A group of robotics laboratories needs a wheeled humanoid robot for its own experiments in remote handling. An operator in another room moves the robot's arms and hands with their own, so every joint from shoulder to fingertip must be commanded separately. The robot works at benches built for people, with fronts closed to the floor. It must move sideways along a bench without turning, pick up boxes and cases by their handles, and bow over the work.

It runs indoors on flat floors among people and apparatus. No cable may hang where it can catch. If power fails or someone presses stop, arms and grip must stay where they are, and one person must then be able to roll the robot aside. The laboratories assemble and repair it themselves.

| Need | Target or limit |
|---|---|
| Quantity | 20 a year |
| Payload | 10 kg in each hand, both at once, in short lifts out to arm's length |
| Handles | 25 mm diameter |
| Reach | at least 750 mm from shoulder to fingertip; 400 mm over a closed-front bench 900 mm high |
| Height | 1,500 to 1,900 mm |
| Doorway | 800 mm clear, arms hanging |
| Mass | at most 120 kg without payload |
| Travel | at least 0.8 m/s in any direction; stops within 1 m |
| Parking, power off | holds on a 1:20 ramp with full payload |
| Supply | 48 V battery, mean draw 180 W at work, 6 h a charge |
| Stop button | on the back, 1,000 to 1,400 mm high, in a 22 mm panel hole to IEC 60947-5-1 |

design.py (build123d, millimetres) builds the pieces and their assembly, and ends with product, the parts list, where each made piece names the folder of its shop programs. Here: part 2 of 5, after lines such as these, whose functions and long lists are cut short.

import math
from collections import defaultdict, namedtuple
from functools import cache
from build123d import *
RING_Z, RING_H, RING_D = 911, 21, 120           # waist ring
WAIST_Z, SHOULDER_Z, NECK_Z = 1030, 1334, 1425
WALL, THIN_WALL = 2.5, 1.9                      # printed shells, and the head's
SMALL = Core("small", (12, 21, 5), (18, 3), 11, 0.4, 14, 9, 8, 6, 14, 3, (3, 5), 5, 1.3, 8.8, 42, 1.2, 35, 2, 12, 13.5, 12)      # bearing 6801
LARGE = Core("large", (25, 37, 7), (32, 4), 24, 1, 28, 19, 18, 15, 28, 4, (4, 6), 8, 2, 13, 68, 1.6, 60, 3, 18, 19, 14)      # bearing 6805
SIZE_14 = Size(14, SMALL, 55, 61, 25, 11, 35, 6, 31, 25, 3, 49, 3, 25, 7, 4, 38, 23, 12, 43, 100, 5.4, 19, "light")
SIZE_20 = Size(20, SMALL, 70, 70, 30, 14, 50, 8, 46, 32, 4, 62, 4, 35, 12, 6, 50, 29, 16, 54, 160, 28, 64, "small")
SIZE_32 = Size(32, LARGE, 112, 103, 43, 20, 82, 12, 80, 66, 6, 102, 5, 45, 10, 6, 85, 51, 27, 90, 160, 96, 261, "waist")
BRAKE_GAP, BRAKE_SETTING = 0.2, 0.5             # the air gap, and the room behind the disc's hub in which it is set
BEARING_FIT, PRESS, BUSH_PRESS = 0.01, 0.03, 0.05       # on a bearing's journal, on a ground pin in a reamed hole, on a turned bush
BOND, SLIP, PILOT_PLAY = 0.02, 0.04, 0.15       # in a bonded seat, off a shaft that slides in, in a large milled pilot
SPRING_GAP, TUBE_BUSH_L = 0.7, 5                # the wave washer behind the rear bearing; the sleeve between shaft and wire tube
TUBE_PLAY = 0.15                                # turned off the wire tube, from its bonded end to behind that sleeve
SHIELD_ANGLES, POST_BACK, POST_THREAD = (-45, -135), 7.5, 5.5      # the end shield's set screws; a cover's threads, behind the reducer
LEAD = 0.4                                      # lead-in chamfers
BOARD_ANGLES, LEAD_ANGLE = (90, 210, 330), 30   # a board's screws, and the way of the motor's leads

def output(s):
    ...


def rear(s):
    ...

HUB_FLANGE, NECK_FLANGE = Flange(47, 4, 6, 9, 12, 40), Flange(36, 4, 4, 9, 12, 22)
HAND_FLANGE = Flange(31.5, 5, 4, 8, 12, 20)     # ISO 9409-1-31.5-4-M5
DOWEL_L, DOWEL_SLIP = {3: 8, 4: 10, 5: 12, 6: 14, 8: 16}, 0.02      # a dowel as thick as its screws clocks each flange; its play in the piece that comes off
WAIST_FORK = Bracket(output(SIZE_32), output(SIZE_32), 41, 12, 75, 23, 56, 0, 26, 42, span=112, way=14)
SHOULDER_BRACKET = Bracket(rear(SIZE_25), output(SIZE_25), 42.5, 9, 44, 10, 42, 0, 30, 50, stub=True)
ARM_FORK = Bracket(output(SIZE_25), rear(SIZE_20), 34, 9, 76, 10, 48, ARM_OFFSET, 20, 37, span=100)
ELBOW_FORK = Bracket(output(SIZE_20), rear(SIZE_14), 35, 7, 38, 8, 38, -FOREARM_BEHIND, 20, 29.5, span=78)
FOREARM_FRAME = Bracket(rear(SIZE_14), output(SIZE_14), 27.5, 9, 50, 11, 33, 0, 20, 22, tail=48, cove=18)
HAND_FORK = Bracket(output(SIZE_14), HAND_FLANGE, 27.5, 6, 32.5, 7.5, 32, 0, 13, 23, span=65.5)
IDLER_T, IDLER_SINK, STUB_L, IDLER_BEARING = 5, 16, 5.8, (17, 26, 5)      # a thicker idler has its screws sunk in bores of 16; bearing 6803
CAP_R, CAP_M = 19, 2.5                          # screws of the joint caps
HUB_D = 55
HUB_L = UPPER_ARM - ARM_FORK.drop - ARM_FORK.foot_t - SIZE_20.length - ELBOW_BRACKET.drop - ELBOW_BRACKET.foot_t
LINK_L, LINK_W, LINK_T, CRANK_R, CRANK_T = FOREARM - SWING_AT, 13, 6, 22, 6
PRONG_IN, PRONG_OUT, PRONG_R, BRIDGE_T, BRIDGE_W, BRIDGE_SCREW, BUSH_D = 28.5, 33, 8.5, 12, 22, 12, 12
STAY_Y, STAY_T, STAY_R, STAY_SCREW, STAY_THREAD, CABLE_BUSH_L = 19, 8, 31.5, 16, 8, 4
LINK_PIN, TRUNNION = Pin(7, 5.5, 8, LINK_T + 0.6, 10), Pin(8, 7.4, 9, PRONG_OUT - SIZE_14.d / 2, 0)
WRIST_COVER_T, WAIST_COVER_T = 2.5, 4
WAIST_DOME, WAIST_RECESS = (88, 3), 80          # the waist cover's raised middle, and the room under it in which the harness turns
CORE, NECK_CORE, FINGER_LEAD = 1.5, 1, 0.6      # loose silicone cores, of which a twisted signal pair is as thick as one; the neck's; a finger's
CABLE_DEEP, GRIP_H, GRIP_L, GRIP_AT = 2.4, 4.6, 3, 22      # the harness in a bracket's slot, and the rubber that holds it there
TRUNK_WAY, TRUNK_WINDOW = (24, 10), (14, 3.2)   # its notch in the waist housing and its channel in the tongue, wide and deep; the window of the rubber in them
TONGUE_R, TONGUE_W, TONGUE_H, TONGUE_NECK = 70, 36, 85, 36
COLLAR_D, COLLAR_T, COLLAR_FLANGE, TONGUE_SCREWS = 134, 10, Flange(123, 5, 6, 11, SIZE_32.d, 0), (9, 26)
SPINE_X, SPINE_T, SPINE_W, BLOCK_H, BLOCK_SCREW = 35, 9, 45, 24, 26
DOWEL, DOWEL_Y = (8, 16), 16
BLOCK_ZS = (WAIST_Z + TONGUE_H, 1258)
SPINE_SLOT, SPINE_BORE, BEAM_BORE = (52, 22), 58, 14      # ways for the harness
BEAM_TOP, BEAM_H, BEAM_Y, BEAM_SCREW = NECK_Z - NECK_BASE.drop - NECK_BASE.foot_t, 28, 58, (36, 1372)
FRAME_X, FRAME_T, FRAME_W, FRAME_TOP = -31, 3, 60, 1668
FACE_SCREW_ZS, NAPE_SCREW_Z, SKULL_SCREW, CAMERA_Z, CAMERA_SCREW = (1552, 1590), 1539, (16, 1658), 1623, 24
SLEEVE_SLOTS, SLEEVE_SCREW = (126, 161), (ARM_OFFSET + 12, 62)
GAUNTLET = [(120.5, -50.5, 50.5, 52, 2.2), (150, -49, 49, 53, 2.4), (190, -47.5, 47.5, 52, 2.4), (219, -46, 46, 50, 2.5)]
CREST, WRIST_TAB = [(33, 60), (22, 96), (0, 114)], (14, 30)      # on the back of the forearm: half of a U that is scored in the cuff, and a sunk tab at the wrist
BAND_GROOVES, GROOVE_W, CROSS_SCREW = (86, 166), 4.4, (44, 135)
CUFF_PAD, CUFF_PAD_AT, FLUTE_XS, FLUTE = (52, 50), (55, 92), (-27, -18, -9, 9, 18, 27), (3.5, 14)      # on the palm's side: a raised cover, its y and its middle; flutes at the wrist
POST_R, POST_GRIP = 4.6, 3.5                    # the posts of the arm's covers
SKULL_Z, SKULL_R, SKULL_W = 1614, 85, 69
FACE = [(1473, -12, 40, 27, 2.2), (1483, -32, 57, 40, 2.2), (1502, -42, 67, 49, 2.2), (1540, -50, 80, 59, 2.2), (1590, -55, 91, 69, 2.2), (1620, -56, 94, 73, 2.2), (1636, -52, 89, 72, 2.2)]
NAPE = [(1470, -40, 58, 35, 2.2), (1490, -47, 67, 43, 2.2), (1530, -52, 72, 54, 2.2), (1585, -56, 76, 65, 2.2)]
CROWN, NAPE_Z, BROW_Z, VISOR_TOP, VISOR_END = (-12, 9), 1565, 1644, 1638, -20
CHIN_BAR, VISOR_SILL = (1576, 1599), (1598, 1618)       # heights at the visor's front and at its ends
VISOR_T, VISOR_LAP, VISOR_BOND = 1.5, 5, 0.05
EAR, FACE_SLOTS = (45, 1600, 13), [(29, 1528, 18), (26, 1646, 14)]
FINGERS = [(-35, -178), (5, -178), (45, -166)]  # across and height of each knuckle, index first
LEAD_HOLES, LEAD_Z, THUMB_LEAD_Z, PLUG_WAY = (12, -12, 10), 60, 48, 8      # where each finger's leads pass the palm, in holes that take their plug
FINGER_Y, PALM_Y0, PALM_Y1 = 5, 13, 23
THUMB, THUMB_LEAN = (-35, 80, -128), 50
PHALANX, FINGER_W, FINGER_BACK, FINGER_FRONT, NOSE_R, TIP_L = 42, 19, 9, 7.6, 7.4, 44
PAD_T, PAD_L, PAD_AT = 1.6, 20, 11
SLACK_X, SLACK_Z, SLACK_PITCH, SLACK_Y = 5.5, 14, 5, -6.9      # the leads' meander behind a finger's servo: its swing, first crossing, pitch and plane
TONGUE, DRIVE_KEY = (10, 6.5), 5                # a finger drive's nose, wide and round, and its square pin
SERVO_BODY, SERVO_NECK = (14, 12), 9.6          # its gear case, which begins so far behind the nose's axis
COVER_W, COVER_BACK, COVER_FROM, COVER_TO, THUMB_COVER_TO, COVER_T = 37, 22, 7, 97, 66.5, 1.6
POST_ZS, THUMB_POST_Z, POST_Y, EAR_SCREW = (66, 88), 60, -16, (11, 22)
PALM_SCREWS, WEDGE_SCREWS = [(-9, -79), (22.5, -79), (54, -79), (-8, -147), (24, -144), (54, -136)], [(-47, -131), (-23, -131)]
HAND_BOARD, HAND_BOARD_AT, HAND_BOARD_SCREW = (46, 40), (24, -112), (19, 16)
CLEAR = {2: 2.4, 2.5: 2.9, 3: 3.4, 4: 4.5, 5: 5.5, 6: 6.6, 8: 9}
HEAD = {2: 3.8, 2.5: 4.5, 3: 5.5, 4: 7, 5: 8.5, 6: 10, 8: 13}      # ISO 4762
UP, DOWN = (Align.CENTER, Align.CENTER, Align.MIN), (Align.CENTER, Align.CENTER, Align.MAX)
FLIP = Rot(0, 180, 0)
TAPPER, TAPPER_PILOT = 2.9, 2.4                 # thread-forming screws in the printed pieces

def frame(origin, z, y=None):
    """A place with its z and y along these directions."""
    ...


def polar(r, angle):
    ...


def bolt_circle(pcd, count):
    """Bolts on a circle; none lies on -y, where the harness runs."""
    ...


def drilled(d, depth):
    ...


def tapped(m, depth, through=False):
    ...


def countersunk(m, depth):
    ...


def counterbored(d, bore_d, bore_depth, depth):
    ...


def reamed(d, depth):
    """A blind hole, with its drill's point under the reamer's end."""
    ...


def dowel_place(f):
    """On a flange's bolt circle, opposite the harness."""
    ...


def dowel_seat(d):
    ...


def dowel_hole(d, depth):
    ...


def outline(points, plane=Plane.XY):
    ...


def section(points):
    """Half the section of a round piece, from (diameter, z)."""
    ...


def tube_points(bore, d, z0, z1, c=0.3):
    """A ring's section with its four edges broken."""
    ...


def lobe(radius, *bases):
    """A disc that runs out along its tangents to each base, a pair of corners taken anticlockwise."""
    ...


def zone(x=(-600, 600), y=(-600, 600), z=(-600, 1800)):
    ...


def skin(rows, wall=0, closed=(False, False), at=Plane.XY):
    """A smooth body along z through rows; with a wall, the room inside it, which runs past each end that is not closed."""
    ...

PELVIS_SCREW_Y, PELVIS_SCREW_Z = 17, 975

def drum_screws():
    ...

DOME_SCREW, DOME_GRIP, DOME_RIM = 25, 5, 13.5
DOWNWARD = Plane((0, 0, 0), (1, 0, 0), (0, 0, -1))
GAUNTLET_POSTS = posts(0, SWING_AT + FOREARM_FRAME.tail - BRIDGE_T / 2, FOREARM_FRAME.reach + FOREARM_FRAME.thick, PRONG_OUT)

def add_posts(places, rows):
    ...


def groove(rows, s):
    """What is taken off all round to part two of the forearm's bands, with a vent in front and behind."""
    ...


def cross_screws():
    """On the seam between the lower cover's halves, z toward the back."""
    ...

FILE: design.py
def make_forearm_shell(side):
    """Half of the lower cover, which turns with the wrist."""
    end, inside = GAUNTLET[-1][0], skin(GAUNTLET, 1, at=DOWNWARD)
    with BuildPart() as gauntlet:
        add(skin(GAUNTLET, at=DOWNWARD) - (skin(GAUNTLET, WALL, at=DOWNWARD) & zone(z=(WALL - end, 0))))
        add(groove(GAUNTLET, BAND_GROOVES[1]), mode=Mode.SUBTRACT)
        add([zone((x - FLUTE[0] / 2, x + FLUTE[0] / 2), (0, 100), (-end - 0.2, FLUTE[1] - end)) - inside for x in FLUTE_XS], mode=Mode.SUBTRACT)
        with BuildSketch(Plane.XZ, mode=Mode.PRIVATE) as tab:
            with Locations((0, WRIST_TAB[1] / 2 + 4 - end)):
                SlotOverall(*WRIST_TAB[::-1], rotation=90)
        add(extrude(tab.sketch, 70, mode=Mode.PRIVATE) - inside, mode=Mode.SUBTRACT)
        with BuildSketch(Plane.XY.offset(-end)):
            Rectangle(2 * BRIDGE_W + 1, 2 * PRONG_OUT + 2)                      # the fork
            with Locations((CRANK_R - 3.2, 0)):                                 # the link, open to the seam
                Rectangle(21.6, LINK_Y + LINK_T + 1, align=(Align.CENTER, Align.MIN))
            with Locations((BRIDGE_W, 0)):                                      # the harness
                SlotOverall(24, 16)
        extrude(amount=WALL, mode=Mode.SUBTRACT)
        add_posts(GAUNTLET_POSTS, GAUNTLET)
        add([Solid.make_cylinder(POST_R, 80, Plane(p).offset(-40)) & inside for p in cross_screws()])
        with Locations(*cross_screws()):
            drilled(TAPPER_PILOT, 8)
            with Locations((0, 0, 40)):
                counterbored(3.2, 6.2, 37, 40)
        add(zone(y=sorted((0, side * 100))), mode=Mode.INTERSECT)
    return gauntlet.part


# ================================================================ head shells: printed, the visor toward -x
def skull(inset):
    with BuildPart() as body:
        with BuildSketch(Plane((0, 0, SKULL_Z), (0, 0, -1), (1, 0, 0))):
            Ellipse(SKULL_R - inset, SKULL_W - inset)
            Rectangle(SKULL_R, 2 * SKULL_R, align=(Align.MIN, Align.CENTER), mode=Mode.INTERSECT)
        revolve(axis=Axis((0, 0, SKULL_Z), (0, 1, 0)))
    return body.part


def side_view(points):
    """All that lies within this outline of x and z."""
    return Solid.extrude(outline(points, Plane.XZ.offset(-100)).face(), (0, -200, 0))


SKULL_VIEW = [(-90, BROW_Z), (CROWN[0], BROW_Z), (CROWN[0], 1710), (-90, 1710)]
VISOR_VIEW = [(-90, VISOR_SILL[0]), (VISOR_END, VISOR_SILL[1]), (VISOR_END, VISOR_TOP), (-90, VISOR_TOP)]


def make_face_shell():
    top = zone(z=(1624, 1800))
    outer, inside = skin(FACE) + (skull(0) & top), skin(FACE, 1, (True, True))
    bosses = [frame((FRAME_X, 0, z), (1, 0, 0)) for z in FACE_SCREW_ZS]
    with BuildPart() as face:
        add(outer - (skin(FACE, THIN_WALL, (True, True)) + (skull(THIN_WALL) & top)))
        add(zone(x=(CROWN[1] + 0.2, 200)), mode=Mode.INTERSECT)
        add([Solid.make_cylinder(5, 130, Plane(p)) & inside for p in bosses])
        with Locations(*[p * FLIP for p in bosses]):
            drilled(TAPPER_PILOT, 12)
        with Locations((0, 0, FACE[0][0] + 25)):
            drilled(SIZE_14.d + 3, 30)
        with Locations(frame((EAR[0], -90, EAR[1]), (0, -1, 0))):      # the microphones' holes
            drilled(EAR[2], 180)
        with BuildSketch(Plane.XZ):
            for x, z, length in FACE_SLOTS:
                with Locations((x, z)):
                    SlotOverall(length, 4)
        extrude(amount=90, both=True, mode=Mode.SUBTRACT)
    return face.part


def make_visor_surround():
    """The band over the crown, with the bars round the window and the collar under them."""
    top = NAPE[-1][0]
    with BuildPart() as surround:
        add(skull(-1) - skull(WALL))
        add(side_view([(-90, CHIN_BAR[0]), (CROWN[0], CHIN_BAR[1]), (CROWN[0], top), (CROWN[1], top), (CROWN[1], 1710), (-90, 1710)]), mode=Mode.INTERSECT)
        add([side_view(SKULL_VIEW), side_view(VISOR_VIEW)], mode=Mode.SUBTRACT)
        add((skin(NAPE) - skin(NAPE, WALL)) & zone(x=(-100, CROWN[1]), z=(NAPE_Z, 1600)))
    return surround.part


def make_visor():
    """Formed from tinted optical sheet, and bonded behind the surround's window, which it laps."""
    with BuildPart() as visor:
        add(skull(WALL + VISOR_BOND) - skull(WALL + VISOR_BOND + VISOR_T))
        add(zone(x=(-100, VISOR_END + VISOR_LAP), z=(VISOR_SILL[0] - 1, VISOR_TOP + VISOR_LAP)), mode=Mode.INTERSECT)
    return visor.part


def make_skull_cap():
    bosses = [frame((FRAME_X - FRAME_T, y, SKULL_SCREW[1]), (-1, 0, 0)) for y in (-SKULL_SCREW[0], SKULL_SCREW[0])]
    inside = skull(1)
    with BuildPart() as cap:
        add(skull(0) - skull(WALL))
        add(side_view(SKULL_VIEW), mode=Mode.INTERSECT)
        add([Solid.make_cylinder(5, 60, Plane(p)) & inside for p in bosses])
        with Locations(*[p * Pos(0, 0, 60) for p in bosses]):
            counterbored(CLEAR[3], 6, 57, 60)
    return cap.part


def make_nape_shell():
    boss = frame((FRAME_X - FRAME_T, 0, NAPE_SCREW_Z), (-1, 0, 0))
    with BuildPart() as nape:
        add(skin(NAPE) - skin(NAPE, WALL))
        add(zone(x=(-100, CROWN[1]), z=(1400, NAPE_Z - 0.2)), mode=Mode.INTERSECT)
        add(Solid.make_cylinder(6, 40, Plane(boss)) & skin(NAPE, 1))
        with Locations(boss * Pos(0, 0, 40)):
            counterbored(CLEAR[3], 6, 37, 40)
    return nape.part


# ================================================================ hands: printed; a digit points down z from its knuckle and curls toward +y
MOUNT_Y = PALM_Y0 - FINGER_Y                    # the face that carries a digit, from its axis
THUMB_WAY = polar(1, THUMB_LEAN)
THUMB_AT = frame(THUMB, (0, -THUMB_WAY[1], THUMB_WAY[0]), (0, -THUMB_WAY[0], -THUMB_WAY[1]))
WRIST_FACE = -HAND_FORK.drop - HAND_FORK.foot_t


def digit_seat(posts):
    """Inside a digit's place: posts for its cover, and pilots for its drive's screws."""
    with Locations(*[frame((0, POST_Y, z), (0, -1, 0)) for z in posts]):
        Cylinder(3.5, MOUNT_Y - POST_Y, align=DOWN)
        drilled(TAPPER_PILOT, 10)
    with Locations(*[frame((x, MOUNT_Y, EAR_SCREW[1]), (0, -1, 0)) for x in (-EAR_SCREW[0], EAR_SCREW[0])]):
        drilled(TAPPER_PILOT, 8)


def cover_outline(inset=0):
    r = COVER_W / 2 - inset
    with BuildSketch() as sketch:
        with Locations((0, COVER_W / 2 - COVER_BACK)):
            Circle(r)
            Rectangle(2 * r, COVER_W, align=(Align.CENTER, Align.MIN))
        with Locations((0, MOUNT_Y)):
            Rectangle(2 * COVER_W, 2 * COVER_W, align=(Align.CENTER, Align.MIN), mode=Mode.SUBTRACT)
    return sketch.sketch


def palm_outline(plane):
    (x0, z0), _, (x2, z2) = FINGERS
    edge, cap = COVER_W / 2, COVER_TO + 10
    return outline([(x0 - edge, z0 + 12), (x2 - edge - 1.5, z0 + 12), (x2 - edge - 1.5, z2 + 12), (x2 + edge, z2 + 12), (x2 + edge, z2 + cap), (22, z2 + cap), (-22, z0 + cap + 6), (x0 - edge, z0 + cap)], plane)


def make_palm(mirrored=False):
    """The left palm, or mirrored the right."""
    with BuildPart() as palm:
        extrude(palm_outline(Plane.XZ.offset(-PALM_Y1)), PALM_Y1 - PALM_Y0, dir=(0, -1, 0))
        with Locations((0, 0, WRIST_FACE)):
            Cylinder(PALM_Y1 - 0.5, 18, align=DOWN)
        with BuildSketch(Plane.XY.offset(WRIST_FACE - 16)):
            with Locations((0, 4)):
                RectangleRounded(52, 2 * (PALM_Y1 - 4), 12)
        extrude(amount=-14.6)
        for (x, z), lead in zip(FINGERS, LEAD_HOLES):
            with BuildSketch(Plane((x, FINGER_Y, z + COVER_TO + 0.4))):      # the cap over each cover
                add(cover_outline(1))
            extrude(amount=9.6)
            with Locations((x, FINGER_Y, z)):
                digit_seat(POST_ZS)
                with Locations(frame((lead, MOUNT_Y, LEAD_Z), (0, -1, 0))):
                    drilled(PLUG_WAY, 10)
        with Locations((0, 0, WRIST_FACE)):
            drilled(HAND_FLANGE.spigot + 0.2, 1.5)
            drilled(HAND_FLANGE.bore, 26)
            with Locations(*bolt_circle(HAND_FLANGE.pcd, HAND_FLANGE.count)):      # bonded inserts
                drilled(HAND_FLANGE.m + 1.1, 10)
            with Locations(Rot(0, 0, 90 if mirrored else -90) * dowel_place(HAND_FLANGE)):
                drilled(HAND_FLANGE.m + 0.1, DOWEL_L[HAND_FLANGE.m] / 2 + 1)
        with Locations(frame((0, 0, WRIST_FACE - 22), (0, -1, 1))):      # the harness turns out toward the board
            drilled(HAND_FLANGE.bore - 0.2, 40)
        with Locations(*[frame((x, PALM_Y1, z), (0, 1, 0)) for x, z in PALM_SCREWS + hand_board_screws()]):
            drilled(TAPPER_PILOT, PALM_Y1 - PALM_Y0)
        with Locations(*[frame((x, PALM_Y0, z), (0, -1, 0)) for x, z in WEDGE_SCREWS]):
            counterbored(3.2, 6.2, 4, 10)
        if mirrored:
            mirror(about=Plane.YZ, mode=Mode.REPLACE)
    return palm.part


def hand_board_screws():
    return [(HAND_BOARD_AT[0] + a * HAND_BOARD_SCREW[0], HAND_BOARD_AT[1] + b * HAND_BOARD_SCREW[1]) for a in (-1, 1) for b in (-1, 1)]


PALM_COVER_H, SCALLOP = 12, 6


def make_palm_cover(mirrored=False):
    """The gripping face over the hand's board; its lower edge has a lobe over each knuckle."""
    (x0, z0), (x1, z1), (x2, z2) = FINGERS
    edge, face = COVER_W / 2, Plane.XZ.offset(-PALM_Y1)
    flat = edge - 1.5 * SCALLOP
    lobes = [(x + side * flat, z + 13) for x, z in FINGERS for side in (-1, 1)]
    points = [(x0 - edge, z0 + 13 + SCALLOP), *lobes[:2], ((x0 + x1) / 2, z0 + 13 + SCALLOP), *lobes[2:4], ((x1 + x2) / 2, z2 + 13), lobes[5], (x2 + edge, z2 + 13 + SCALLOP), (x2 + edge, -72), (x0 + edge + 1, -72), (x0 + edge + 1, -145), (x0 - edge, -145)]
    with BuildPart() as cover:
        with BuildSketch(face) as plan:
            add(outline(points))
            fillet(plan.vertices(), 4)
        extrude(amount=-PALM_COVER_H)
        chamfer(cover.faces().sort_by(Axis.Y)[-1].edges(), 3)
        with BuildSketch(face):
            offset(plan.sketch_local, -3.5)
            with Locations(*PALM_SCREWS):
                Circle(5, mode=Mode.SUBTRACT)
        extrude(amount=3 - PALM_COVER_H, mode=Mode.SUBTRACT)
        with Locations(frame((x0 - edge, PALM_Y1 + PALM_COVER_H + 5, -106), (-1, 0, 0))):      # the crease in which a handle lies
            drilled(13, 130)
        with Locations(frame((x0 + edge + 2, PALM_Y1, -118), (0, -1, 0))):      # a notch for the leads of thumb and index finger
            drilled(9, 4)
        with Locations(*[frame((x, PALM_Y1 + PALM_COVER_H, z), (0, 1, 0)) for x, z in PALM_SCREWS]):
            counterbored(3.2, 6.2, PALM_COVER_H - 3, PALM_COVER_H)
        if mirrored:
            mirror(about=Plane.YZ, mode=Mode.REPLACE)
    return cover.part


def make_thumb_mount():
    x = THUMB[0]
    slope = [(THUMB_AT * Pos(0, y, z)).position for y, z in ((MOUNT_Y, THUMB_COVER_TO + 0.5), (MOUNT_Y, 12), (MOUNT_Y + 10, 12))]
    with BuildPart() as mount:
        extrude(outline([(PALM_Y1, slope[0].Z), *((p.Y, p.Z) for p in slope), (PALM_Y1, -143)], Plane.YZ.offset(x)), COVER_W / 2, both=True)
        with Locations(THUMB_AT):
            digit_seat([THUMB_POST_Z])
        with Locations(*[frame((x, PALM_Y1, z), (0, -1, 0)) for x, z in WEDGE_SCREWS]):
            drilled(TAPPER_PILOT, 10)
        with BuildSketch(Plane.YZ.offset(x)):      # a slot across it, open to the palm, for the leads of either hand
            with Locations((PALM_Y1 + 1.5, -118)):
                Rectangle(4, PLUG_WAY)
        extrude(amount=COVER_W, both=True, mode=Mode.SUBTRACT)
        with Locations(*[THUMB_AT * frame((dx, MOUNT_Y, THUMB_LEAD_Z), (0, -1, 0)) for dx in (-12, 12)]):
            drilled(PLUG_WAY, 25)
    return mount.part


def make_drive_cover(length, posts):
    """The silver block over a knuckle's drive."""
    with BuildPart() as cover:
        extrude(Plane.XY.offset(COVER_FROM) * cover_outline(), length - COVER_FROM)
        extrude(Plane.XY.offset(COVER_FROM + COVER_T) * cover_outline(COVER_T), length - COVER_FROM - 2 * COVER_T, mode=Mode.SUBTRACT)
        add(zone(x=(-FINGER_W / 2 - 1, FINGER_W / 2 + 1), y=(-FINGER_BACK - 1.5, 20), z=(0, COVER_FROM + COVER_T)), mode=Mode.SUBTRACT)
        with Locations(*[frame((0, 1.2 - COVER_BACK, z), (0, -1, 0)) for z in posts]):
            Cylinder(4.5, COVER_BACK + POST_Y - 1.2, align=DOWN)
        with Locations(*[frame((0, -COVER_BACK, z), (0, -1, 0)) for z in posts]):
            counterbored(3.2, 6.2, 3, 7)
    return cover.part


def make_finger_link(tip=False):
    """A fork on one drive's nose; in its body sits the next drive, unless it is the fingertip."""
    length = TIP_L if tip else PHALANX - SERVO_NECK
    with BuildPart() as link:
        with BuildSketch(Plane.XY.offset(NOSE_R)):
            with Locations((0, (FINGER_FRONT - FINGER_BACK) / 2)):
                RectangleRounded(FINGER_W, FINGER_FRONT + FINGER_BACK, 3)
        extrude(amount=-length - NOSE_R)
        if tip:
            fillet(link.faces().sort_by(Axis.Z)[0].edges(), 2.8)
            with BuildSketch(Plane.XZ):
                Polygon((-12, 10), (-12, 16 - length), (-6, -length - 1), (6, -length - 1), (12, 16 - length), (12, 10), align=None)
            extrude(amount=12, both=True, mode=Mode.INTERSECT)
        with BuildSketch(Plane.YZ):
            add(lobe(NOSE_R, [(-FINGER_BACK - 1, -11), (FINGER_FRONT + 1, -11)]))
            with Locations((0, -11)):
                Rectangle(30, length, align=(Align.CENTER, Align.MAX))
        extrude(amount=FINGER_W, both=True, mode=Mode.INTERSECT)
        gap = TONGUE[0] / 2 + 0.4
        add(zone(x=(-gap, gap), z=(-8.4, 10)), mode=Mode.SUBTRACT)
        with Locations(Rot(0, 90, 0)):
            Box(DRIVE_KEY + 0.1, DRIVE_KEY + 0.1, FINGER_W, mode=Mode.SUBTRACT)      # the key is bonded in
        if not tip:
            half, deep = (size / 2 + 0.15 for size in SERVO_BODY)
            add(zone(x=(-half, half), y=(-deep, deep), z=(-length, -10.5)), mode=Mode.SUBTRACT)
            add(zone(x=(-1.5, 1.5), y=(-7.8, -6), z=(-length, -8)), mode=Mode.SUBTRACT)      # way for the leads
            add(zone(x=(-SLACK_X - 1.2, SLACK_X + 1.2), y=(-7.6, -6), z=(-SLACK_Z - 2 * SLACK_PITCH - 4, 3 - SLACK_Z)), mode=Mode.SUBTRACT)      # room for their slack
    return link.part


def make_finger_pad():
    with BuildPart() as pad:
        with BuildSketch():
            with Locations((0, (FINGER_FRONT - FINGER_BACK) / 2)):
                RectangleRounded(FINGER_W + 2 * PAD_T, FINGER_FRONT + FINGER_BACK + 2 * PAD_T, 3 + PAD_T)
                RectangleRounded(FINGER_W, FINGER_FRONT + FINGER_BACK, 3, mode=Mode.SUBTRACT)
            Rectangle(8, 20, align=(Align.CENTER, Align.MAX), mode=Mode.SUBTRACT)      # open along the finger's back
        extrude(amount=-PAD_L)
    return pad.part


# ================================================================ joint drives: the output face at z = 0, the drive below it
Levels = namedtuple("Levels", "spigot web stator shield brake disc rings board")


def levels(s):
    """Where each part of a drive begins, from its output backward."""
    c = s.core
    stator = -s.gear - c.bearing[2] - 1
    shield = stator - s.stator_l - 0.5
    brake = shield - c.shield
    return Levels(c.seal[1] - s.gear, -s.gear - 0.5, stator, shield, brake, brake - c.brake - BRAKE_GAP, brake - c.brake - BRAKE_GAP - c.disc, brake - c.posts)


def board_screws(c):
    return [Pos(*polar(c.board_pcd / 2, a)) for a in BOARD_ANGLES]


COLLAR_SEAT = WAIST_FORK.reach - SIZE_32.gear - COLLAR_T      # where the waist drive's collar bears, from the tongue's middle


def housing_points(s, collar=False):
    z, c, e = levels(s), s.core, LEAD
    spigot, seat, ring = s.cup + 2 - SLIP, s.stator_d + SLIP, c.bearing[1] + BOND
    front = [(COLLAR_D - 2 * e, -s.gear), (COLLAR_D, -s.gear - e), (COLLAR_D, e - s.gear - COLLAR_T), (COLLAR_D - 2 * e, -s.gear - COLLAR_T), (s.d - SLIP, -s.gear - COLLAR_T)] if collar else [(s.d - 2 * e, -s.gear), (s.d, -s.gear - e)]
    d = front[-1][0]
    return [(c.seal[0] + 2 * e, z.spigot), (spigot - 2 * e, z.spigot), (spigot, z.spigot - e), (spigot, -s.gear), *front, (d, e - s.length), (d - 2 * e, -s.length),
            (s.bay + 2 * e, -s.length), (s.bay, e - s.length), (s.bay, z.shield), (seat + 0.4, z.shield), (seat, z.shield + 0.2), (seat, z.stator),
            (ring + 2 * e, z.stator), (ring, z.stator + e), (ring, z.web), (c.seal[0], z.web), (c.seal[0], z.spigot - e)]


WRIST_NOTCH, TRUNNION_SEAT = (HAND_FORK.way, 4.5), TRUNNION.depth + 0.2


def radial(r, z, angles):
    return [Rot(0, 0, a) * frame((r, 0, z), (1, 0, 0)) for a in angles]


def shield_screws(s, r):
    return radial(r, levels(s).shield - s.core.shield / 2 - 0.3, SHIELD_ANGLES)


def post_threads(s, angle):
    return radial(s.d / 2, -s.gear - POST_BACK, (angle, angle + 180))


def make_housing(s, collar=False, wrist=False, posts_at=None):
    """Seal, front bearing, stator and end shield sit in it one behind the other; the reducer is bolted to its front and a link to its rear. posts_at: the angle at which a cover is screwed to it."""
    with BuildPart() as housing:
        revolve(section(housing_points(s, collar)), Axis.Z)
        with Locations(Pos(0, 0, -s.gear), Pos(0, 0, -s.length) * FLIP):
            with Locations(*bolt_circle(s.ring_pcd, s.count)):
                tapped(s.ring_m, rear(s).depth)
        with Locations(*shield_screws(s, s.d / 2)):
            tapped(s.core.set_screw[0], (s.d - s.bay) / 2 + 0.3, through=True)
        if posts_at is not None:
            with Locations(*post_threads(s, posts_at)):
                tapped(3, POST_THREAD)
        if collar:
            with Locations(*[Pos(0, 0, -s.gear) * p for p in collar_bolts()]):
                drilled(CLEAR[5], COLLAR_T)
            with Locations(Pos(0, 0, -s.gear) * dowel_place(COLLAR_FLANGE)):
                dowel_hole(COLLAR_FLANGE.m, COLLAR_T)
        if wrist:
            with Locations(*[frame((side * s.d / 2, 0, -HAND_FORK.reach), (side, 0, 0)) for side in (-1, 1)]):      # trunnions
                drilled(TRUNNION.seat, TRUNNION_SEAT)
            with Locations(frame((-s.d / 2, 0, -HAND_FORK.reach - CRANK_R), (-1, 0, 0))):
                drilled(LINK_PIN.seat, 7)
        if collar or wrist:      # the harness's notch
            width, depth = TRUNK_WAY if collar else WRIST_NOTCH
            add(zone(x=(-width / 2, width / 2), y=(0, s.d), z=(-s.length, depth - s.length)), mode=Mode.SUBTRACT)
        else:
            with Locations(*[Pos(0, 0, -s.length) * FLIP * p for p in (column_dowels() if s is SIZE_32 else [dowel_place(rear(s))])]):
                dowel_seat(s.ring_m)
    return housing.part


def column_dowels():
    """The column has no pilot, so two dowels locate the waist on it."""
    return around((0, 180), dowel_place(rear(SIZE_32)))


def collar_bolts():
    return bolt_circle(COLLAR_FLANGE.pcd, COLLAR_FLANGE.count)


def shaft_tip(s):
    return levels(s).spigot + 0.5 + s.wave


def shaft_points(s):
    z, c = levels(s), s.core
    nose, journal, tip = c.nose - BOND, c.bearing[0] + BEARING_FIT, shaft_tip(s)
    front, back, tail = z.web - c.bearing[2], z.shield, z.shield - c.bearing[2]
    return [(c.bore + 0.4, tip), (nose - 0.5, tip), (nose, tip - 0.5), (nose, z.spigot + 0.5), (journal - 0.4, z.spigot + 0.5), (journal, z.spigot + 0.1), (journal, front), (c.seat - 0.4, front), (c.seat, front - 0.2),
            (c.seat, back + 0.2), (c.seat - 0.4, back), (journal, back), (journal, tail + 0.3), (journal - 0.4, tail), (nose, tail), (nose, z.rings + 0.5), (nose - 0.5, z.rings), (c.bore + 0.4, z.rings), (c.bore, z.rings + 0.2), (c.bore, tip - 0.2)]


def drive_flat(c, z0, z1, play=0):
    """What a flat takes off an end of the rotor shaft, and leaves standing in the bore that sits there."""
    return Solid.make_cylinder(c.nose / 2 + 0.1, z1 - z0, Plane.XY.offset(z0)) & zone(y=(c.nose / 2 - c.flat - play, c.nose))


def make_rotor_shaft(s):
    """A flat at each end carries the torque, to the wave generator and to the brake."""
    z, c = levels(s), s.core
    with BuildPart() as shaft:
        revolve(section(shaft_points(s)), Axis.Z)
        add([drive_flat(c, shaft_tip(s) - s.wave, shaft_tip(s), BOND), drive_flat(c, z.rings, z.shield - c.bearing[2], BOND)], mode=Mode.SUBTRACT)
    return shaft.part


def bay_fit(s):
    """The diameter of what slides into a housing's rear; the largest scatters most."""
    return s.bay - (2 * SLIP if s is SIZE_32 else SLIP)


def shield_points(s):
    c, e = s.core, LEAD
    d, hub, seat, end = bay_fit(s), c.bearing[1] + 4, c.bearing[1], -c.bearing[2] - SPRING_GAP - 1
    return [(seat + 2 * e, 0), (d - 0.4, 0), (d, -0.4), (d, 0.2 - c.shield), (d - 0.4, -c.shield), (hub, -c.shield), (hub, end + e), (hub - 2 * e, end), (seat - 3, end), (seat - 3, end + 1), (seat, end + 1), (seat, -e)]


def lead_d(c):
    return 2 if c is SMALL else 3


def make_end_shield(s):
    """Slides into the housing, where two set screws bite its rim."""
    c = s.core
    with BuildPart() as shield:
        revolve(section(shield_points(s)), Axis.Z)
        with Locations(*board_screws(c)):
            tapped(c.board_m, c.shield, through=True)
        with Locations(polar(c.board_pcd / 2, LEAD_ANGLE)):      # the motor's leads
            drilled(lead_d(c) + 1.4, c.shield)
    return shield.part


def wire_tube_points(s):
    c, rear_end, step = s.core, levels(s).board, shaft_tip(s) - TUBE_BUSH_L - 2
    journal = c.tube - TUBE_PLAY
    return [(c.tube_bore + 0.6, rear_end), (c.tube - 0.6, rear_end), (c.tube, rear_end + 0.3), (c.tube, step - 0.3), (journal, step), (journal, -2.3), (journal - 0.6, -2),
            (c.tube_bore + 0.6, -2), (c.tube_bore, -2.3), (c.tube_bore, rear_end + 0.3)]


def make_wire_tube(s):
    """Carries the harness through the drive, and the output's angle back to the board."""
    with BuildPart() as tube:
        revolve(section(wire_tube_points(s)), Axis.Z)
    return tube.part


def make_driver_board(c):
    with BuildPart() as board:
        with BuildSketch():
            Circle(c.board_d / 2)
            Circle(c.tube / 2 + 0.5, mode=Mode.SUBTRACT)
            with Locations(*board_screws(c)):
                Circle((c.board_m + 0.2) / 2, mode=Mode.SUBTRACT)
        extrude(amount=c.board_t)
    return board.part


def race_points(s, play):
    """The crossed rollers' track, on the output flange."""
    d, middle = s.out_d + play, -s.race / 2 - 0.5
    return [(d, middle + 2.5), (d + 5, middle), (d, middle - 2.5)]


def make_flexspline(s):
    """The reducer's cup with its output flange, which is the inner ring of the crossed roller bearing."""
    c, rim, seat = s.core, levels(s).spigot + 0.5, s.core.tube - TUBE_PLAY + SLIP
    with BuildPart() as cup:
        revolve(section([(c.tube_bore + 3, 1.5), (c.pilot - SLIP - 0.8, 1.5), (c.pilot - SLIP, 1.1), (c.pilot - SLIP, 0), (s.out_d, 0), *race_points(s, 0), (s.out_d, -s.race - 0.3), (s.cup, -s.race - 0.3), (s.cup, rim),
                         (s.cup - 1.4, rim), (s.cup - 1.4, -s.race - 1), (seat + 0.8, -s.race - 1), (seat, -s.race - 0.6), (seat, -2), (c.tube_bore, -2), (c.tube_bore, -1)]), Axis.Z)
        with Locations(*bolt_circle(s.out_pcd, s.count)):
            tapped(s.out_m, output(s).depth, through=True)
        with Locations(dowel_place(output(s))):
            dowel_seat(s.out_m)
    return cup.part


def make_output_bearing(s):
    """The outer ring of the reducer's crossed roller bearing."""
    boss, step = s.ring_pcd - HEAD[s.ring_m] - 0.6, -s.ring_m - 1.5
    with BuildPart() as ring:
        revolve(section([(s.out_d + 0.1, -1), (boss, -1), (boss, step), (s.d - 0.6, step), (s.d, step - 0.3), (s.d, 0.3 - s.race), (s.d - 0.6, -s.race), (s.out_d + 0.1, -s.race), *race_points(s, 0.1)[::-1]]), Axis.Z)
        with Locations(*bolt_circle(s.ring_pcd, s.count)):
            drilled(s.ring_m + 0.3, s.race)
    return ring.part


def make_circular_spline(s):
    teeth = levels(s).spigot + 0.5
    with BuildPart() as ring:
        revolve(section([(s.cup + 2, -s.race), (s.d - 0.6, -s.race), (s.d, -s.race - 0.3), (s.d, 0.3 - s.gear), (s.d - 0.6, -s.gear), (s.cup + 2.8, -s.gear), (s.cup + 2, 0.4 - s.gear),
                         (s.cup + 2, teeth), (s.cup + 0.2, teeth), (s.cup + 0.2, teeth + s.wave), (s.cup + 2, teeth + s.wave)]), Axis.Z)
        with Locations(*bolt_circle(s.ring_pcd, s.count)):
            drilled(s.ring_m + 0.3, s.gear)
    return ring.part


def make_ring(bore, d, height, c=0.3):
    """Any plain bought ring, standing on z = 0."""
    with BuildPart() as ring:
        revolve(section(tube_points(bore, d, 0, height, c)), Axis.Z)
    return ring.part


def make_wave_generator(s):
    with BuildPart() as cam:
        revolve(section(tube_points(s.core.nose, s.cup - 1.6, 0, s.wave)), Axis.Z)
        add(drive_flat(s.core, 0.3, s.wave - 0.3))
    return cam.part


def make_wave_washer(c):
    return make_ring(c.bearing[1] - 3.6, c.bearing[1] - 0.3, SPRING_GAP, 0.1)


def make_tube_bush(c):
    """Steadies the wire tube, and keeps the reducer's grease out of the shaft. Pressed in, it leaves 0.16 round the tube's turned journal."""
    return make_ring(c.tube + 0.06, c.bore + 0.04, TUBE_BUSH_L, 0.1)


def make_stator(s):
    with BuildPart() as stator:
        revolve(section(tube_points(s.rotor_d + 0.8, s.stator_d, -s.stator_l, 0)), Axis.Z)
        with PolarLocations(s.rotor_d / 2 + 1, 12, 15):      # slot openings
            Box(4, 1.2, s.stator_l, align=DOWN, mode=Mode.SUBTRACT)
    return stator.part


def make_rotor(s):
    return make_ring(s.core.seat + SLIP, s.rotor_d, s.stator_l - 1)


def make_brake(c):
    """The magnet, with three posts for the board."""
    with BuildPart() as brake:
        revolve(section(tube_points(c.bearing[1] + 4.2, c.board_d, -c.brake, 0)), Axis.Z)
        with Locations(*board_screws(c)):
            Cylinder(c.board_m + 0.25, c.posts, align=DOWN)
            drilled(c.board_m + 0.2, c.posts)
        with Locations(polar(c.board_pcd / 2, LEAD_ANGLE)):
            drilled(lead_d(c) + 1.4, c.brake)
    return brake.part


def disc_d(c):
    return c.board_pcd - 2 * c.board_m - 1.5


def make_brake_disc(c):
    """Its hub stops short of the rear bearing: it is bonded with a feeler strip between disc and magnet, which sets the air gap whatever the parts before it measure."""
    face, hub, end = c.bearing[2] - c.shield - c.brake - BRAKE_GAP, c.bearing[0] + 2.5, -BRAKE_SETTING
    with BuildPart() as disc:
        revolve(section([(c.nose + 0.6, end), (hub, end), (hub, face), (disc_d(c), face), (disc_d(c), face - c.disc), (c.nose, face - c.disc), (c.nose, end - 0.3)]), Axis.Z)
        add(drive_flat(c, face - c.disc, end - 0.3))
    return disc.part


def make_motor_encoder(c):
    return make_ring(disc_d(c) - 8, disc_d(c) - 1, 1, 0.1)


def make_output_encoder(c):
    return make_ring(c.tube + SLIP, c.tube + 10, 0.8, 0.1)


def make_seal(c):
    (d, width), shaft = c.seal, c.bearing[0] + BEARING_FIT
    with BuildPart() as seal:
        revolve(section([(d, 0), (d, -width), (shaft + 1.2, -width), (shaft + 1.2, 1 - width), (shaft, -1), (shaft + 1.6, -0.6), (shaft + 2.6, 1 - width), (d - 1.6, 1 - width), (d - 1.6, 0)]), Axis.Z)
    return seal.part


def make_bearing_ring(size, outer):
    bore, d, width = size
    split = bore + 0.32 * (d - bore)
    return make_ring(split + 0.1, d, width) if outer else make_ring(bore, split, width)


def cover_points(s, thick, bearing, gap):
    journal, spigot, end = bearing[0] + BEARING_FIT, bay_fit(s), thick + gap + bearing[2]
    d, rise = WAIST_DOME
    middle = [(d + 2, thick), (d, thick + 1), (d, thick + rise - LEAD), (d - 2 * LEAD, thick + rise), (journal + 3, thick + rise)] if s is SIZE_32 else [(journal + 3, thick)]
    return [(0, -1), (spigot - 0.6, -1), (spigot, -0.7), (spigot, 0), (s.d - 0.6, 0), (s.d, 0.3), (s.d, thick - 0.3), (s.d - 0.6, thick), *middle, (journal + 3, thick + gap), (journal, thick + gap), (journal, end - 0.5), (journal - 0.6, end), (0, end)]


WRIST_COVER = (SIZE_14, WRIST_COVER_T, IDLER_BEARING, HAND_FORK.span - SIZE_14.length - WRIST_COVER_T)
WAIST_COVER = (SIZE_32, WAIST_COVER_T, LARGE.bearing, WAIST_FORK.span - SIZE_32.length - WAIST_COVER_T)


def make_rear_cover(s, thick, bearing, gap):
    """Closes a drive that hangs in a fork; its stub carries the idler's bearing."""
    with BuildPart() as cover:
        revolve(section(cover_points(s, thick, bearing, gap)), Axis.Z)
        with Locations(*[Pos(0, 0, thick) * p for p in bolt_circle(s.ring_pcd, s.count)]):
            drilled(s.ring_m + 0.3, thick)
        if s is SIZE_32:
            with Locations(Pos(0, 0, -1) * FLIP):
                drilled(WAIST_RECESS, WAIST_DOME[1] + 1)
    return cover.part


# ================================================================ brackets: z along the hinge and out through the cheek, the foot toward -y
def turn(b):
    """The cheek's bolts are turned so that the harness runs between two of them to the foot."""
    return Rot(0, 0, math.degrees(math.atan2(b.offset, b.drop + b.foot_t / 2)))

def foot_frame(b):
    """On the foot's outer face, z outward and the cheek toward -y."""
    return frame((b.offset, -b.drop - b.foot_t, -b.reach), (0, -1, 0), (0, 0, -1))


def cap_frame(b):
    return turn(b) * Rot(0, 0, 30 if b.cheek.count == 6 else 0)


def cheek_outline(b):
    low = -b.drop - b.foot_t
    return lobe(b.radius, [(b.offset - b.neck, low), (b.offset + b.neck, low)], *([[(b.neck, b.tail), (-b.neck, b.tail)]] if b.tail else []))


def cover_screws(b):
    """Threads for the shells and caps, in a cheek and in its idler."""
    if b is WAIST_FORK:
        return [(Pos(x, PELVIS_SCREW_Z - WAIST_Z), 3) for x in (-PELVIS_SCREW_Y, PELVIS_SCREW_Y)]
    if b is ARM_FORK:
        return [(Pos(SLEEVE_SCREW[0], -SLEEVE_SCREW[1]), 3)] + [(cap_frame(b) * Pos(x, 0), CAP_M) for x in (-DOME_SCREW, DOME_SCREW)]
    if b.tail:
        return [(Pos(0, b.tail - BRIDGE_T / 2), 3)]
    return [] if b.stub else [(cap_frame(b) * Pos(x, 0), CAP_M) for x in (-CAP_R, CAP_R)]


def idler_screws(b):
    """Where the idler is screwed to the foot's end: places, thread and depth."""
    m = 8 if b is WAIST_FORK else 5 if b is ARM_FORK else 4 if b is ELBOW_FORK else 3
    return [Pos(b.offset + side * (b.neck - 2 - m), -b.drop - b.foot_t / 2) for side in (-1, 1)], m, 2 * m + 1


def bridge_screws():
    return [Pos(x, FOREARM_FRAME.tail - BRIDGE_T / 2) for x in (-BRIDGE_SCREW, BRIDGE_SCREW)]


def foot_outline(b):
    root, end = -b.reach - b.thick, b.span - b.reach
    return lobe(b.pad, [(-b.neck, root), (b.neck, root)], *([[(b.neck, end), (-b.neck, end)]] if b.span else []))


def cheek_spigot(b):
    """Centres a drive's housing; it is cut back where the cutter passes along the foot"""
    with BuildSketch() as sketch:
        Circle((b.cheek.spigot - SLIP) / 2)
        with Locations((0, 20.6 + b.cove - b.drop)):
            Rectangle(100, 100, align=(Align.CENTER, Align.MAX), mode=Mode.SUBTRACT)
    return sketch.sketch


def notches(b):
    """The bolts of a cheek whose heads lie in notches of its rim."""
    return [p for p in bolt_circle(b.cheek.pcd, b.cheek.count) if b.cheek.spigot and (p.position.Y > -1 and not b.tail or abs(p.position.Y) < 1)]


def way_end(b):
    """How far below the axis the harness's way ends: under a stub, or past the middle."""
    return 10.5 if b.stub else -b.way / 2


def make_bracket(b):
    low, foot, on_rear = -b.drop - b.foot_t, foot_frame(b), bool(b.cheek.spigot)
    with BuildPart() as bracket:
        extrude(cheek_outline(b), b.thick)
        add(zone(y=(low, -b.drop)), mode=Mode.SUBTRACT)
        slab = Solid.extrude((foot * foot_outline(b)).face(), (0, b.foot_t, 0))
        within = Solid.extrude(Pos(0, 0, -b.cove) * cheek_outline(b).face(), (0, 0, b.cove + b.thick))
        add([slab & zone(z=(-200, -b.cove)), slab & within])
        if b.cove:
            add((within & zone(y=(-b.drop, b.cove - b.drop), z=(-b.cove, 0))) - Solid.make_cylinder(b.cove, 200, Plane.YZ.shift_origin((0, b.cove - b.drop, -b.cove)).offset(-100)))
        with Locations(foot):
            if b.foot.spigot:
                Cylinder((b.foot.spigot - SLIP) / 2, 1, align=UP)
            with Locations((0, 0, 1)):
                drilled(b.foot.bore, b.foot_t + 1)
        add(zone((b.offset - b.way / 2, b.offset + b.way / 2), (low - 1, -b.drop), (-b.reach, b.thick)), mode=Mode.SUBTRACT)      # the harness's way along the foot
        with Locations(*[foot * p * Pos(0, 0, -b.foot_t) * FLIP for p in bolt_circle(b.foot.pcd, b.foot.count)]):
            countersunk(b.foot.m, b.foot_t)
        with Locations(foot * dowel_place(b.foot)):
            dowel_hole(b.foot.m, b.foot_t)
        with Locations(turn(b) * dowel_place(b.cheek) * Pos(0, 0, b.thick)):
            dowel_hole(b.cheek.m, b.thick)
        if on_rear:
            extrude(cheek_spigot(b), -1)
        else:
            with Locations((0, 0, b.thick)):
                drilled(b.cheek.bore, b.thick)
        with BuildSketch(Plane(turn(b)).offset(-1)):      # the harness's way down the cheek
            with Locations((0, -100 - way_end(b))):
                SlotOverall(200, b.way, rotation=90)
        extrude(amount=b.thick + 1, mode=Mode.SUBTRACT)
        for p in notches(b):
            with Locations(turn(b) * p * Pos(0, 0, b.thick) * Rot(0, 0, math.degrees(math.atan2(p.position.Y, p.position.X)))):
                Box(8, HEAD[b.cheek.m] + 1, b.cheek.m + 0.2, align=(Align.MIN, Align.CENTER, Align.MAX), mode=Mode.SUBTRACT)
        with Locations(*[turn(b) * p * Pos(0, 0, b.thick) for p in bolt_circle(b.cheek.pcd, b.cheek.count)]):
            if on_rear:
                counterbored(CLEAR[b.cheek.m], HEAD[b.cheek.m] + 1, b.cheek.m + 0.2, b.thick)
            else:
                countersunk(b.cheek.m, b.thick)
        for p, m in cover_screws(b):
            with Locations(p * Pos(0, 0, b.thick)):
                tapped(m, b.thick + on_rear, through=True)
        if b.stub:
            journal = IDLER_BEARING[0] + BEARING_FIT
            revolve(section([(0, b.thick), (journal + 2.6, b.thick), (journal + 2.6, b.thick + 1), (journal, b.thick + 1), (journal, b.thick + STUB_L - LEAD), (journal - 2 * LEAD, b.thick + STUB_L), (0, b.thick + STUB_L)]), Axis.Z)
        if b.span:
            places, m, depth = idler_screws(b)
            with Locations(*[p * Pos(0, 0, -b.span) * FLIP for p in places]):
                tapped(m, depth)
        if b is FOREARM_FRAME:
            with Locations(*[p * Pos(0, 0, b.thick) for p in bridge_screws()]):
                countersunk(4, b.thick)
        if b is SHOULDER_BRACKET:
            with Locations(*[foot * p * Pos(0, 0, -b.foot_t) * FLIP for p in drum_screws()]):
                drilled(3.2, b.foot_t)
    return bracket.part


def grip_place(b):
    """In the slot of a cheek on an output, or else of the foot; z along the harness, y toward the open side."""
    if b.cheek.spigot:
        return Pos(b.offset, -b.drop - CABLE_DEEP, b.foot.bore / 2 + 3 - b.reach)
    return turn(b) * frame((0, -GRIP_AT, b.thick - CABLE_DEEP), (0, -1, 0), (0, 0, 1))


def make_harness_grip():
    """Pushed over the cores and into a bracket's slot, it keeps twist and pull off the next plug."""
    width = ARM_FORK.way + 0.2
    with BuildPart() as grip:
        with BuildSketch():
            Rectangle(width, GRIP_H)
            with Locations((width / 2 - 1.5 * CORE, 0)):
                Rectangle(width, CORE, mode=Mode.SUBTRACT)
        extrude(amount=GRIP_L)
    return grip.part


def make_trunk_grip():
    """Opened at its slit, laid round the trunk's harness, and pushed into the notch or the channel; y toward the open side."""
    (width, depth), (wide, high) = TRUNK_WAY, TRUNK_WINDOW
    with BuildPart() as grip:
        with BuildSketch():
            Rectangle(width + 0.2, depth)
            RectangleRounded(wide, high, 0.8, mode=Mode.SUBTRACT)
            Rectangle(width, 0.6, align=(Align.MIN, Align.CENTER), mode=Mode.SUBTRACT)
        extrude(amount=GRIP_L)
    return grip.part


def idler_t(b):
    return b.thick if b is WAIST_FORK else IDLER_T


def idler_bearing(b):
    return LARGE.bearing if b is WAIST_FORK else IDLER_BEARING


def make_idler(b):
    """A fork's second cheek; its inner face at z = 0, its outer one below. Its ball bearing is the joint's floating one: the outer ring slides in a through bore."""
    thick, (_, d, _) = idler_t(b), idler_bearing(b)
    places, m, _ = idler_screws(b)
    with BuildPart() as idler:
        extrude(cheek_outline(b), -thick)
        revolve(section([(0, 0), (d, 0), (d, LEAD - thick), (d + 2 * LEAD, -thick), (0, -thick)]), Axis.Z, mode=Mode.SUBTRACT)
        with Locations(*[p * Pos(0, 0, -thick) * FLIP for p in places]):
            drilled(CLEAR[m], thick)
            if thick > IDLER_T:
                drilled(IDLER_SINK, thick - IDLER_T)
        for p, m in cover_screws(b):
            with Locations(p):
                tapped(m, thick, through=True)
    return idler.part


def twist_hub_points():
    s, e, inner = SIZE_20, LEAD, HUB_FLANGE.spigot
    return [(s.core.pilot + 2 * e, 0), (s.out_d - 2, 0), (HUB_D, 8), (HUB_D, HUB_L - e), (HUB_D - 2 * e, HUB_L), (inner + 2 * e, HUB_L), (inner, HUB_L - e), (inner, 9), (s.core.pilot, 9), (s.core.pilot, e)]


def make_twist_hub():
    """From the arm twist's output down to the elbow; its end shows as a bright ring."""
    with BuildPart() as hub:
        revolve(section(twist_hub_points()), Axis.Z)
        with Locations(*[Pos(0, 0, 9) * p for p in bolt_circle(SIZE_20.out_pcd, 6)]):
            drilled(CLEAR[4], 9)
        with Locations(*[Pos(0, 0, HUB_L) * p for p in bolt_circle(HUB_FLANGE.pcd, 6)]):
            tapped(4, HUB_FLANGE.depth)
        with Locations(Pos(0, 0, 9) * dowel_place(output(SIZE_20))):
            dowel_hole(SIZE_20.out_m, 9)
        with Locations(Pos(0, 0, HUB_L) * dowel_place(HUB_FLANGE)):
            dowel_seat(HUB_FLANGE.m)
    return hub.part


# ================================================================ wrist
FORK_TOP = LINK_L - FOREARM_FRAME.tail + BRIDGE_T      # above the wrist's centre


def fork_outline():
    under = FORK_TOP - BRIDGE_T
    with BuildSketch(Plane.XZ) as side:
        Polygon((PRONG_R, 0), (PRONG_R, under), (BRIDGE_W, under), (BRIDGE_W, FORK_TOP), (-BRIDGE_W, FORK_TOP), (-BRIDGE_W, under), (-PRONG_R, under), (-PRONG_R, 0), align=None)
        fillet(side.vertices().filter_by(lambda v: abs(v.X) < BRIDGE_W - 1 and v.Y > 1), 11)
        Circle(PRONG_R)
        Circle(BUSH_D / 2, mode=Mode.SUBTRACT)
    return side.sketch


def stay_screws():
    return [Pos(x, STAY_Y, FORK_TOP - BRIDGE_T) * FLIP for x in (-STAY_SCREW, STAY_SCREW)]


def make_wrist_fork():
    """From the wrist's centre, z up the forearm."""
    under = FORK_TOP - BRIDGE_T
    with BuildPart() as fork:
        extrude(fork_outline(), PRONG_OUT, both=True)
        add(zone(y=(-PRONG_IN, PRONG_IN), z=(-20, under)), mode=Mode.SUBTRACT)
        with Locations(*[frame((x, -PRONG_OUT, under + BRIDGE_T / 2), (0, -1, 0)) for x in (-BRIDGE_SCREW, BRIDGE_SCREW)]):
            tapped(4, 10)
        with Locations(frame((0, PRONG_OUT, under + BRIDGE_T / 2), (0, 1, 0))):      # for the cover
            tapped(3, POST_THREAD)
        with Locations(*[p * Pos(0, 0, -BRIDGE_T) * FLIP for p in stay_screws()]):
            drilled(CLEAR[4], BRIDGE_T)
    return fork.part


def stay_outline():
    return lobe(STAY_R, [(-BRIDGE_W, FORK_TOP - LINK_L), (BRIDGE_W, FORK_TOP - LINK_L)])


def make_wrist_stay():
    """A ring round the swing drive's reducer: it takes the link's force from the fork straight back to the drive."""
    with BuildPart() as stay:
        extrude(stay_outline(), STAY_T / 2, both=True)
        Cylinder((SIZE_14.d + SLIP) / 2, STAY_T, mode=Mode.SUBTRACT)
        with Locations(*[frame((x, FORK_TOP - LINK_L, 0), (0, -1, 0)) for x in (-STAY_SCREW, STAY_SCREW)]):
            tapped(4, STAY_THREAD)
    return stay.part


def crank_outline():
    hub, eye = 18, 7.5
    x, y = polar(eye, math.degrees(math.acos((hub - eye) / CRANK_R)))
    with BuildSketch() as sketch:
        add(lobe(hub, [(CRANK_R + x, -y), (CRANK_R + x, y)]))
        with Locations((CRANK_R, 0)):
            Circle(eye)
    return sketch.sketch


def make_wrist_crank():
    s = SIZE_14
    with BuildPart() as crank:
        extrude(crank_outline(), CRANK_T)
        with Locations((0, 0, CRANK_T)):
            drilled(s.core.pilot, CRANK_T)
            with Locations(*bolt_circle(s.out_pcd, s.count)):
                countersunk(s.out_m, CRANK_T)
            with Locations(dowel_place(output(s))):
                dowel_hole(s.out_m, CRANK_T)
            with Locations((CRANK_R, 0)):
                drilled(LINK_PIN.seat, CRANK_T)
    return crank.part


def make_cable_bush():
    """Lines the crank's bore, which turns round the harness."""
    return make_ring(SMALL.pilot - 2, SMALL.pilot + 0.04, CABLE_BUSH_L)


CRANK_Y = SIZE_14.length - FOREARM_FRAME.reach
LINK_Y = CRANK_Y + CRANK_T + 0.3
LINK_BOSS = LINK_Y - SIZE_14.d / 2 - 0.3


def link_outline():
    with BuildSketch() as sketch:
        with Locations((LINK_L / 2, 0)):
            SlotOverall(LINK_L + LINK_W, LINK_W)
    return sketch.sketch


def make_wrist_link():
    """Its lower eye reaches in to the barrel, so that neither pin stands out far."""
    with BuildPart() as link:
        extrude(link_outline(), LINK_T)
        with Locations((0, 0, LINK_T)):
            drilled(LINK_PIN.d, LINK_T)
        with Locations((LINK_L, 0)):
            Cylinder(LINK_W / 2, LINK_BOSS, align=DOWN)
            with Locations((0, 0, LINK_T)):
                counterbored(LINK_PIN.d, LINK_PIN.head + 0.5, LINK_BOSS, LINK_T + LINK_BOSS)
    return link.part


def pin_points(p):
    shank, d = p.seat + PRESS, p.d - SLIP
    end = [(d, p.length), (p.head, p.length), (p.head, p.length + 1.2), (p.head - 0.6, p.length + 1.5)] if p.head else [(d, p.length - 0.3), (d - 0.6, p.length)]
    return [(0, -p.depth), (shank - 0.8, -p.depth), (shank, 0.5 - p.depth), (shank, 0), (d - 0.3, 0), (d, 0.15), *end, (0, end[-1][1])]


def make_pin(p):
    """Pressed in; a puller goes into the thread in its end."""
    with BuildPart() as pin:
        revolve(section(pin_points(p)), Axis.Z)
        with Locations((0, 0, pin_points(p)[-1][1])):
            tapped(3, 4)
    return pin.part


def bush_points():
    d, bore, length = BUSH_D + BUSH_PRESS, TRUNNION.d + PRESS, PRONG_OUT - PRONG_IN      # the bore closes as it is pressed in
    return [(bore, -0.9), (14.6, -0.9), (15, -0.7), (15, 0), (d, 0), (d, length - 0.4), (d - 0.5, length), (bore + 0.4, length), (bore, length - 0.2)]


def make_wrist_bush():
    with BuildPart() as bush:
        revolve(section(bush_points()), Axis.Z)
    return bush.part


# ================================================================ waist, spine and head frame
def waist_ring_points():
    c, e = LARGE, LEAD
    return [(c.pilot + 2 * e, 0), (RING_D - 1.6, 0), (RING_D, 0.8), (RING_D, RING_H - 0.8), (RING_D - 1.6, RING_H), (c.pilot - SLIP, RING_H), (c.pilot - SLIP, RING_H + 1.6), (c.pilot - SLIP - 0.8, RING_H + 2),
            (21, RING_H + 2), (20, RING_H + 1.5), (20, 2), (c.pilot, 2), (c.pilot, e)]


def make_waist_ring():
    with BuildPart() as ring:
        revolve(section(waist_ring_points()), Axis.Z)
        with Locations(*[Pos(0, 0, RING_H) * p for p in bolt_circle(SIZE_32.out_pcd, 6)]):
            drilled(CLEAR[6], RING_H)
        with Locations(Pos(0, 0, RING_H) * dowel_place(output(SIZE_32))):
            dowel_hole(SIZE_32.out_m, RING_H)
    return ring.part


def tongue_screws():
    return [(a * TONGUE_SCREWS[0], b * TONGUE_SCREWS[1]) for a in (-1, 1) for b in (-1, 1)]


def tongue_outline():
    return lobe(TONGUE_R, [(TONGUE_NECK, TONGUE_H), (-TONGUE_NECK, TONGUE_H)])


def make_tongue():
    """Round the waist pitch drive's housing and up into the chest; z along the drive, y up. The harness lies sunk in its side, and so passes the pelvis's slot with it."""
    half, (width, depth) = TONGUE_W / 2, TRUNK_WAY
    with BuildPart() as tongue:
        extrude(tongue_outline(), half, both=True)
        with Locations((0, 0, half)):
            counterbored(SIZE_32.d + PILOT_PLAY, COLLAR_D + 0.6, half - COLLAR_SEAT, TONGUE_W)
        add(zone(x=(-width / 2, width / 2), y=(0, TONGUE_H), z=(-half, depth - half)), mode=Mode.SUBTRACT)
        with Locations(*[Pos(0, 0, COLLAR_SEAT) * p for p in collar_bolts()]):
            tapped(COLLAR_FLANGE.m, COLLAR_FLANGE.depth)
        with Locations(Pos(0, 0, COLLAR_SEAT) * dowel_place(COLLAR_FLANGE)):
            dowel_seat(COLLAR_FLANGE.m)
        with Locations(*[frame((y, TONGUE_H, x), (0, 1, 0)) for x, y in tongue_screws()]):
            tapped(6, 13)
    return tongue.part


def make_spine_block():
    with BuildPart() as block:
        with BuildSketch():
            Rectangle(2 * SPINE_X, 2 * TONGUE_NECK)
            SlotOverall(*SPINE_SLOT, mode=Mode.SUBTRACT)
        extrude(amount=BLOCK_H)
        with Locations(*[(x, y, BLOCK_H) for x, y in tongue_screws()]):
            drilled(CLEAR[6], BLOCK_H)
        with Locations(*[frame((a * SPINE_X, b * BLOCK_SCREW, BLOCK_H / 2), (a, 0, 0)) for a in (-1, 1) for b in (-1, 1)]):
            tapped(6, 13)
        with Locations(*[frame((a * SPINE_X, b * DOWEL_Y, BLOCK_H / 2), (a, 0, 0)) for a in (-1, 1) for b in (-1, 1)]):
            reamed(DOWEL[0] - PRESS, DOWEL[1] / 2 + 1)
        with Locations(*[frame((0, b * TONGUE_NECK, BLOCK_H / 2), (0, b, 0)) for b in (-1, 1)]):
            tapped(4, 10)
    return block.part


def spine_bolts():
    """Side and height of the screws that hold a spine plate to the blocks and the beam."""
    return [(side * y, z) for side in (-1, 1) for y, z in [*((BLOCK_SCREW, z + BLOCK_H / 2) for z in BLOCK_ZS), BEAM_SCREW]]


def spine_dowels():
    """They carry the waist's torque from the blocks into a plate."""
    return [Pos(side * DOWEL_Y, z + BLOCK_H / 2 - SHOULDER_Z) for side in (-1, 1) for z in BLOCK_ZS]


def spine_outline():
    low, top = BLOCK_ZS[0] - SHOULDER_Z, BEAM_TOP - SHOULDER_Z
    with BuildSketch() as sketch:
        Polygon((-TONGUE_NECK, low), (TONGUE_NECK, low), (SPINE_W, -60), (SPINE_W, top), (-SPINE_W, top), (-SPINE_W, -60), align=None)
        with Locations((0, (BLOCK_ZS[0] + BLOCK_H + BLOCK_ZS[1]) / 2 - SHOULDER_Z)):
            RectangleRounded(40, 96, 12, mode=Mode.SUBTRACT)
    return sketch.sketch
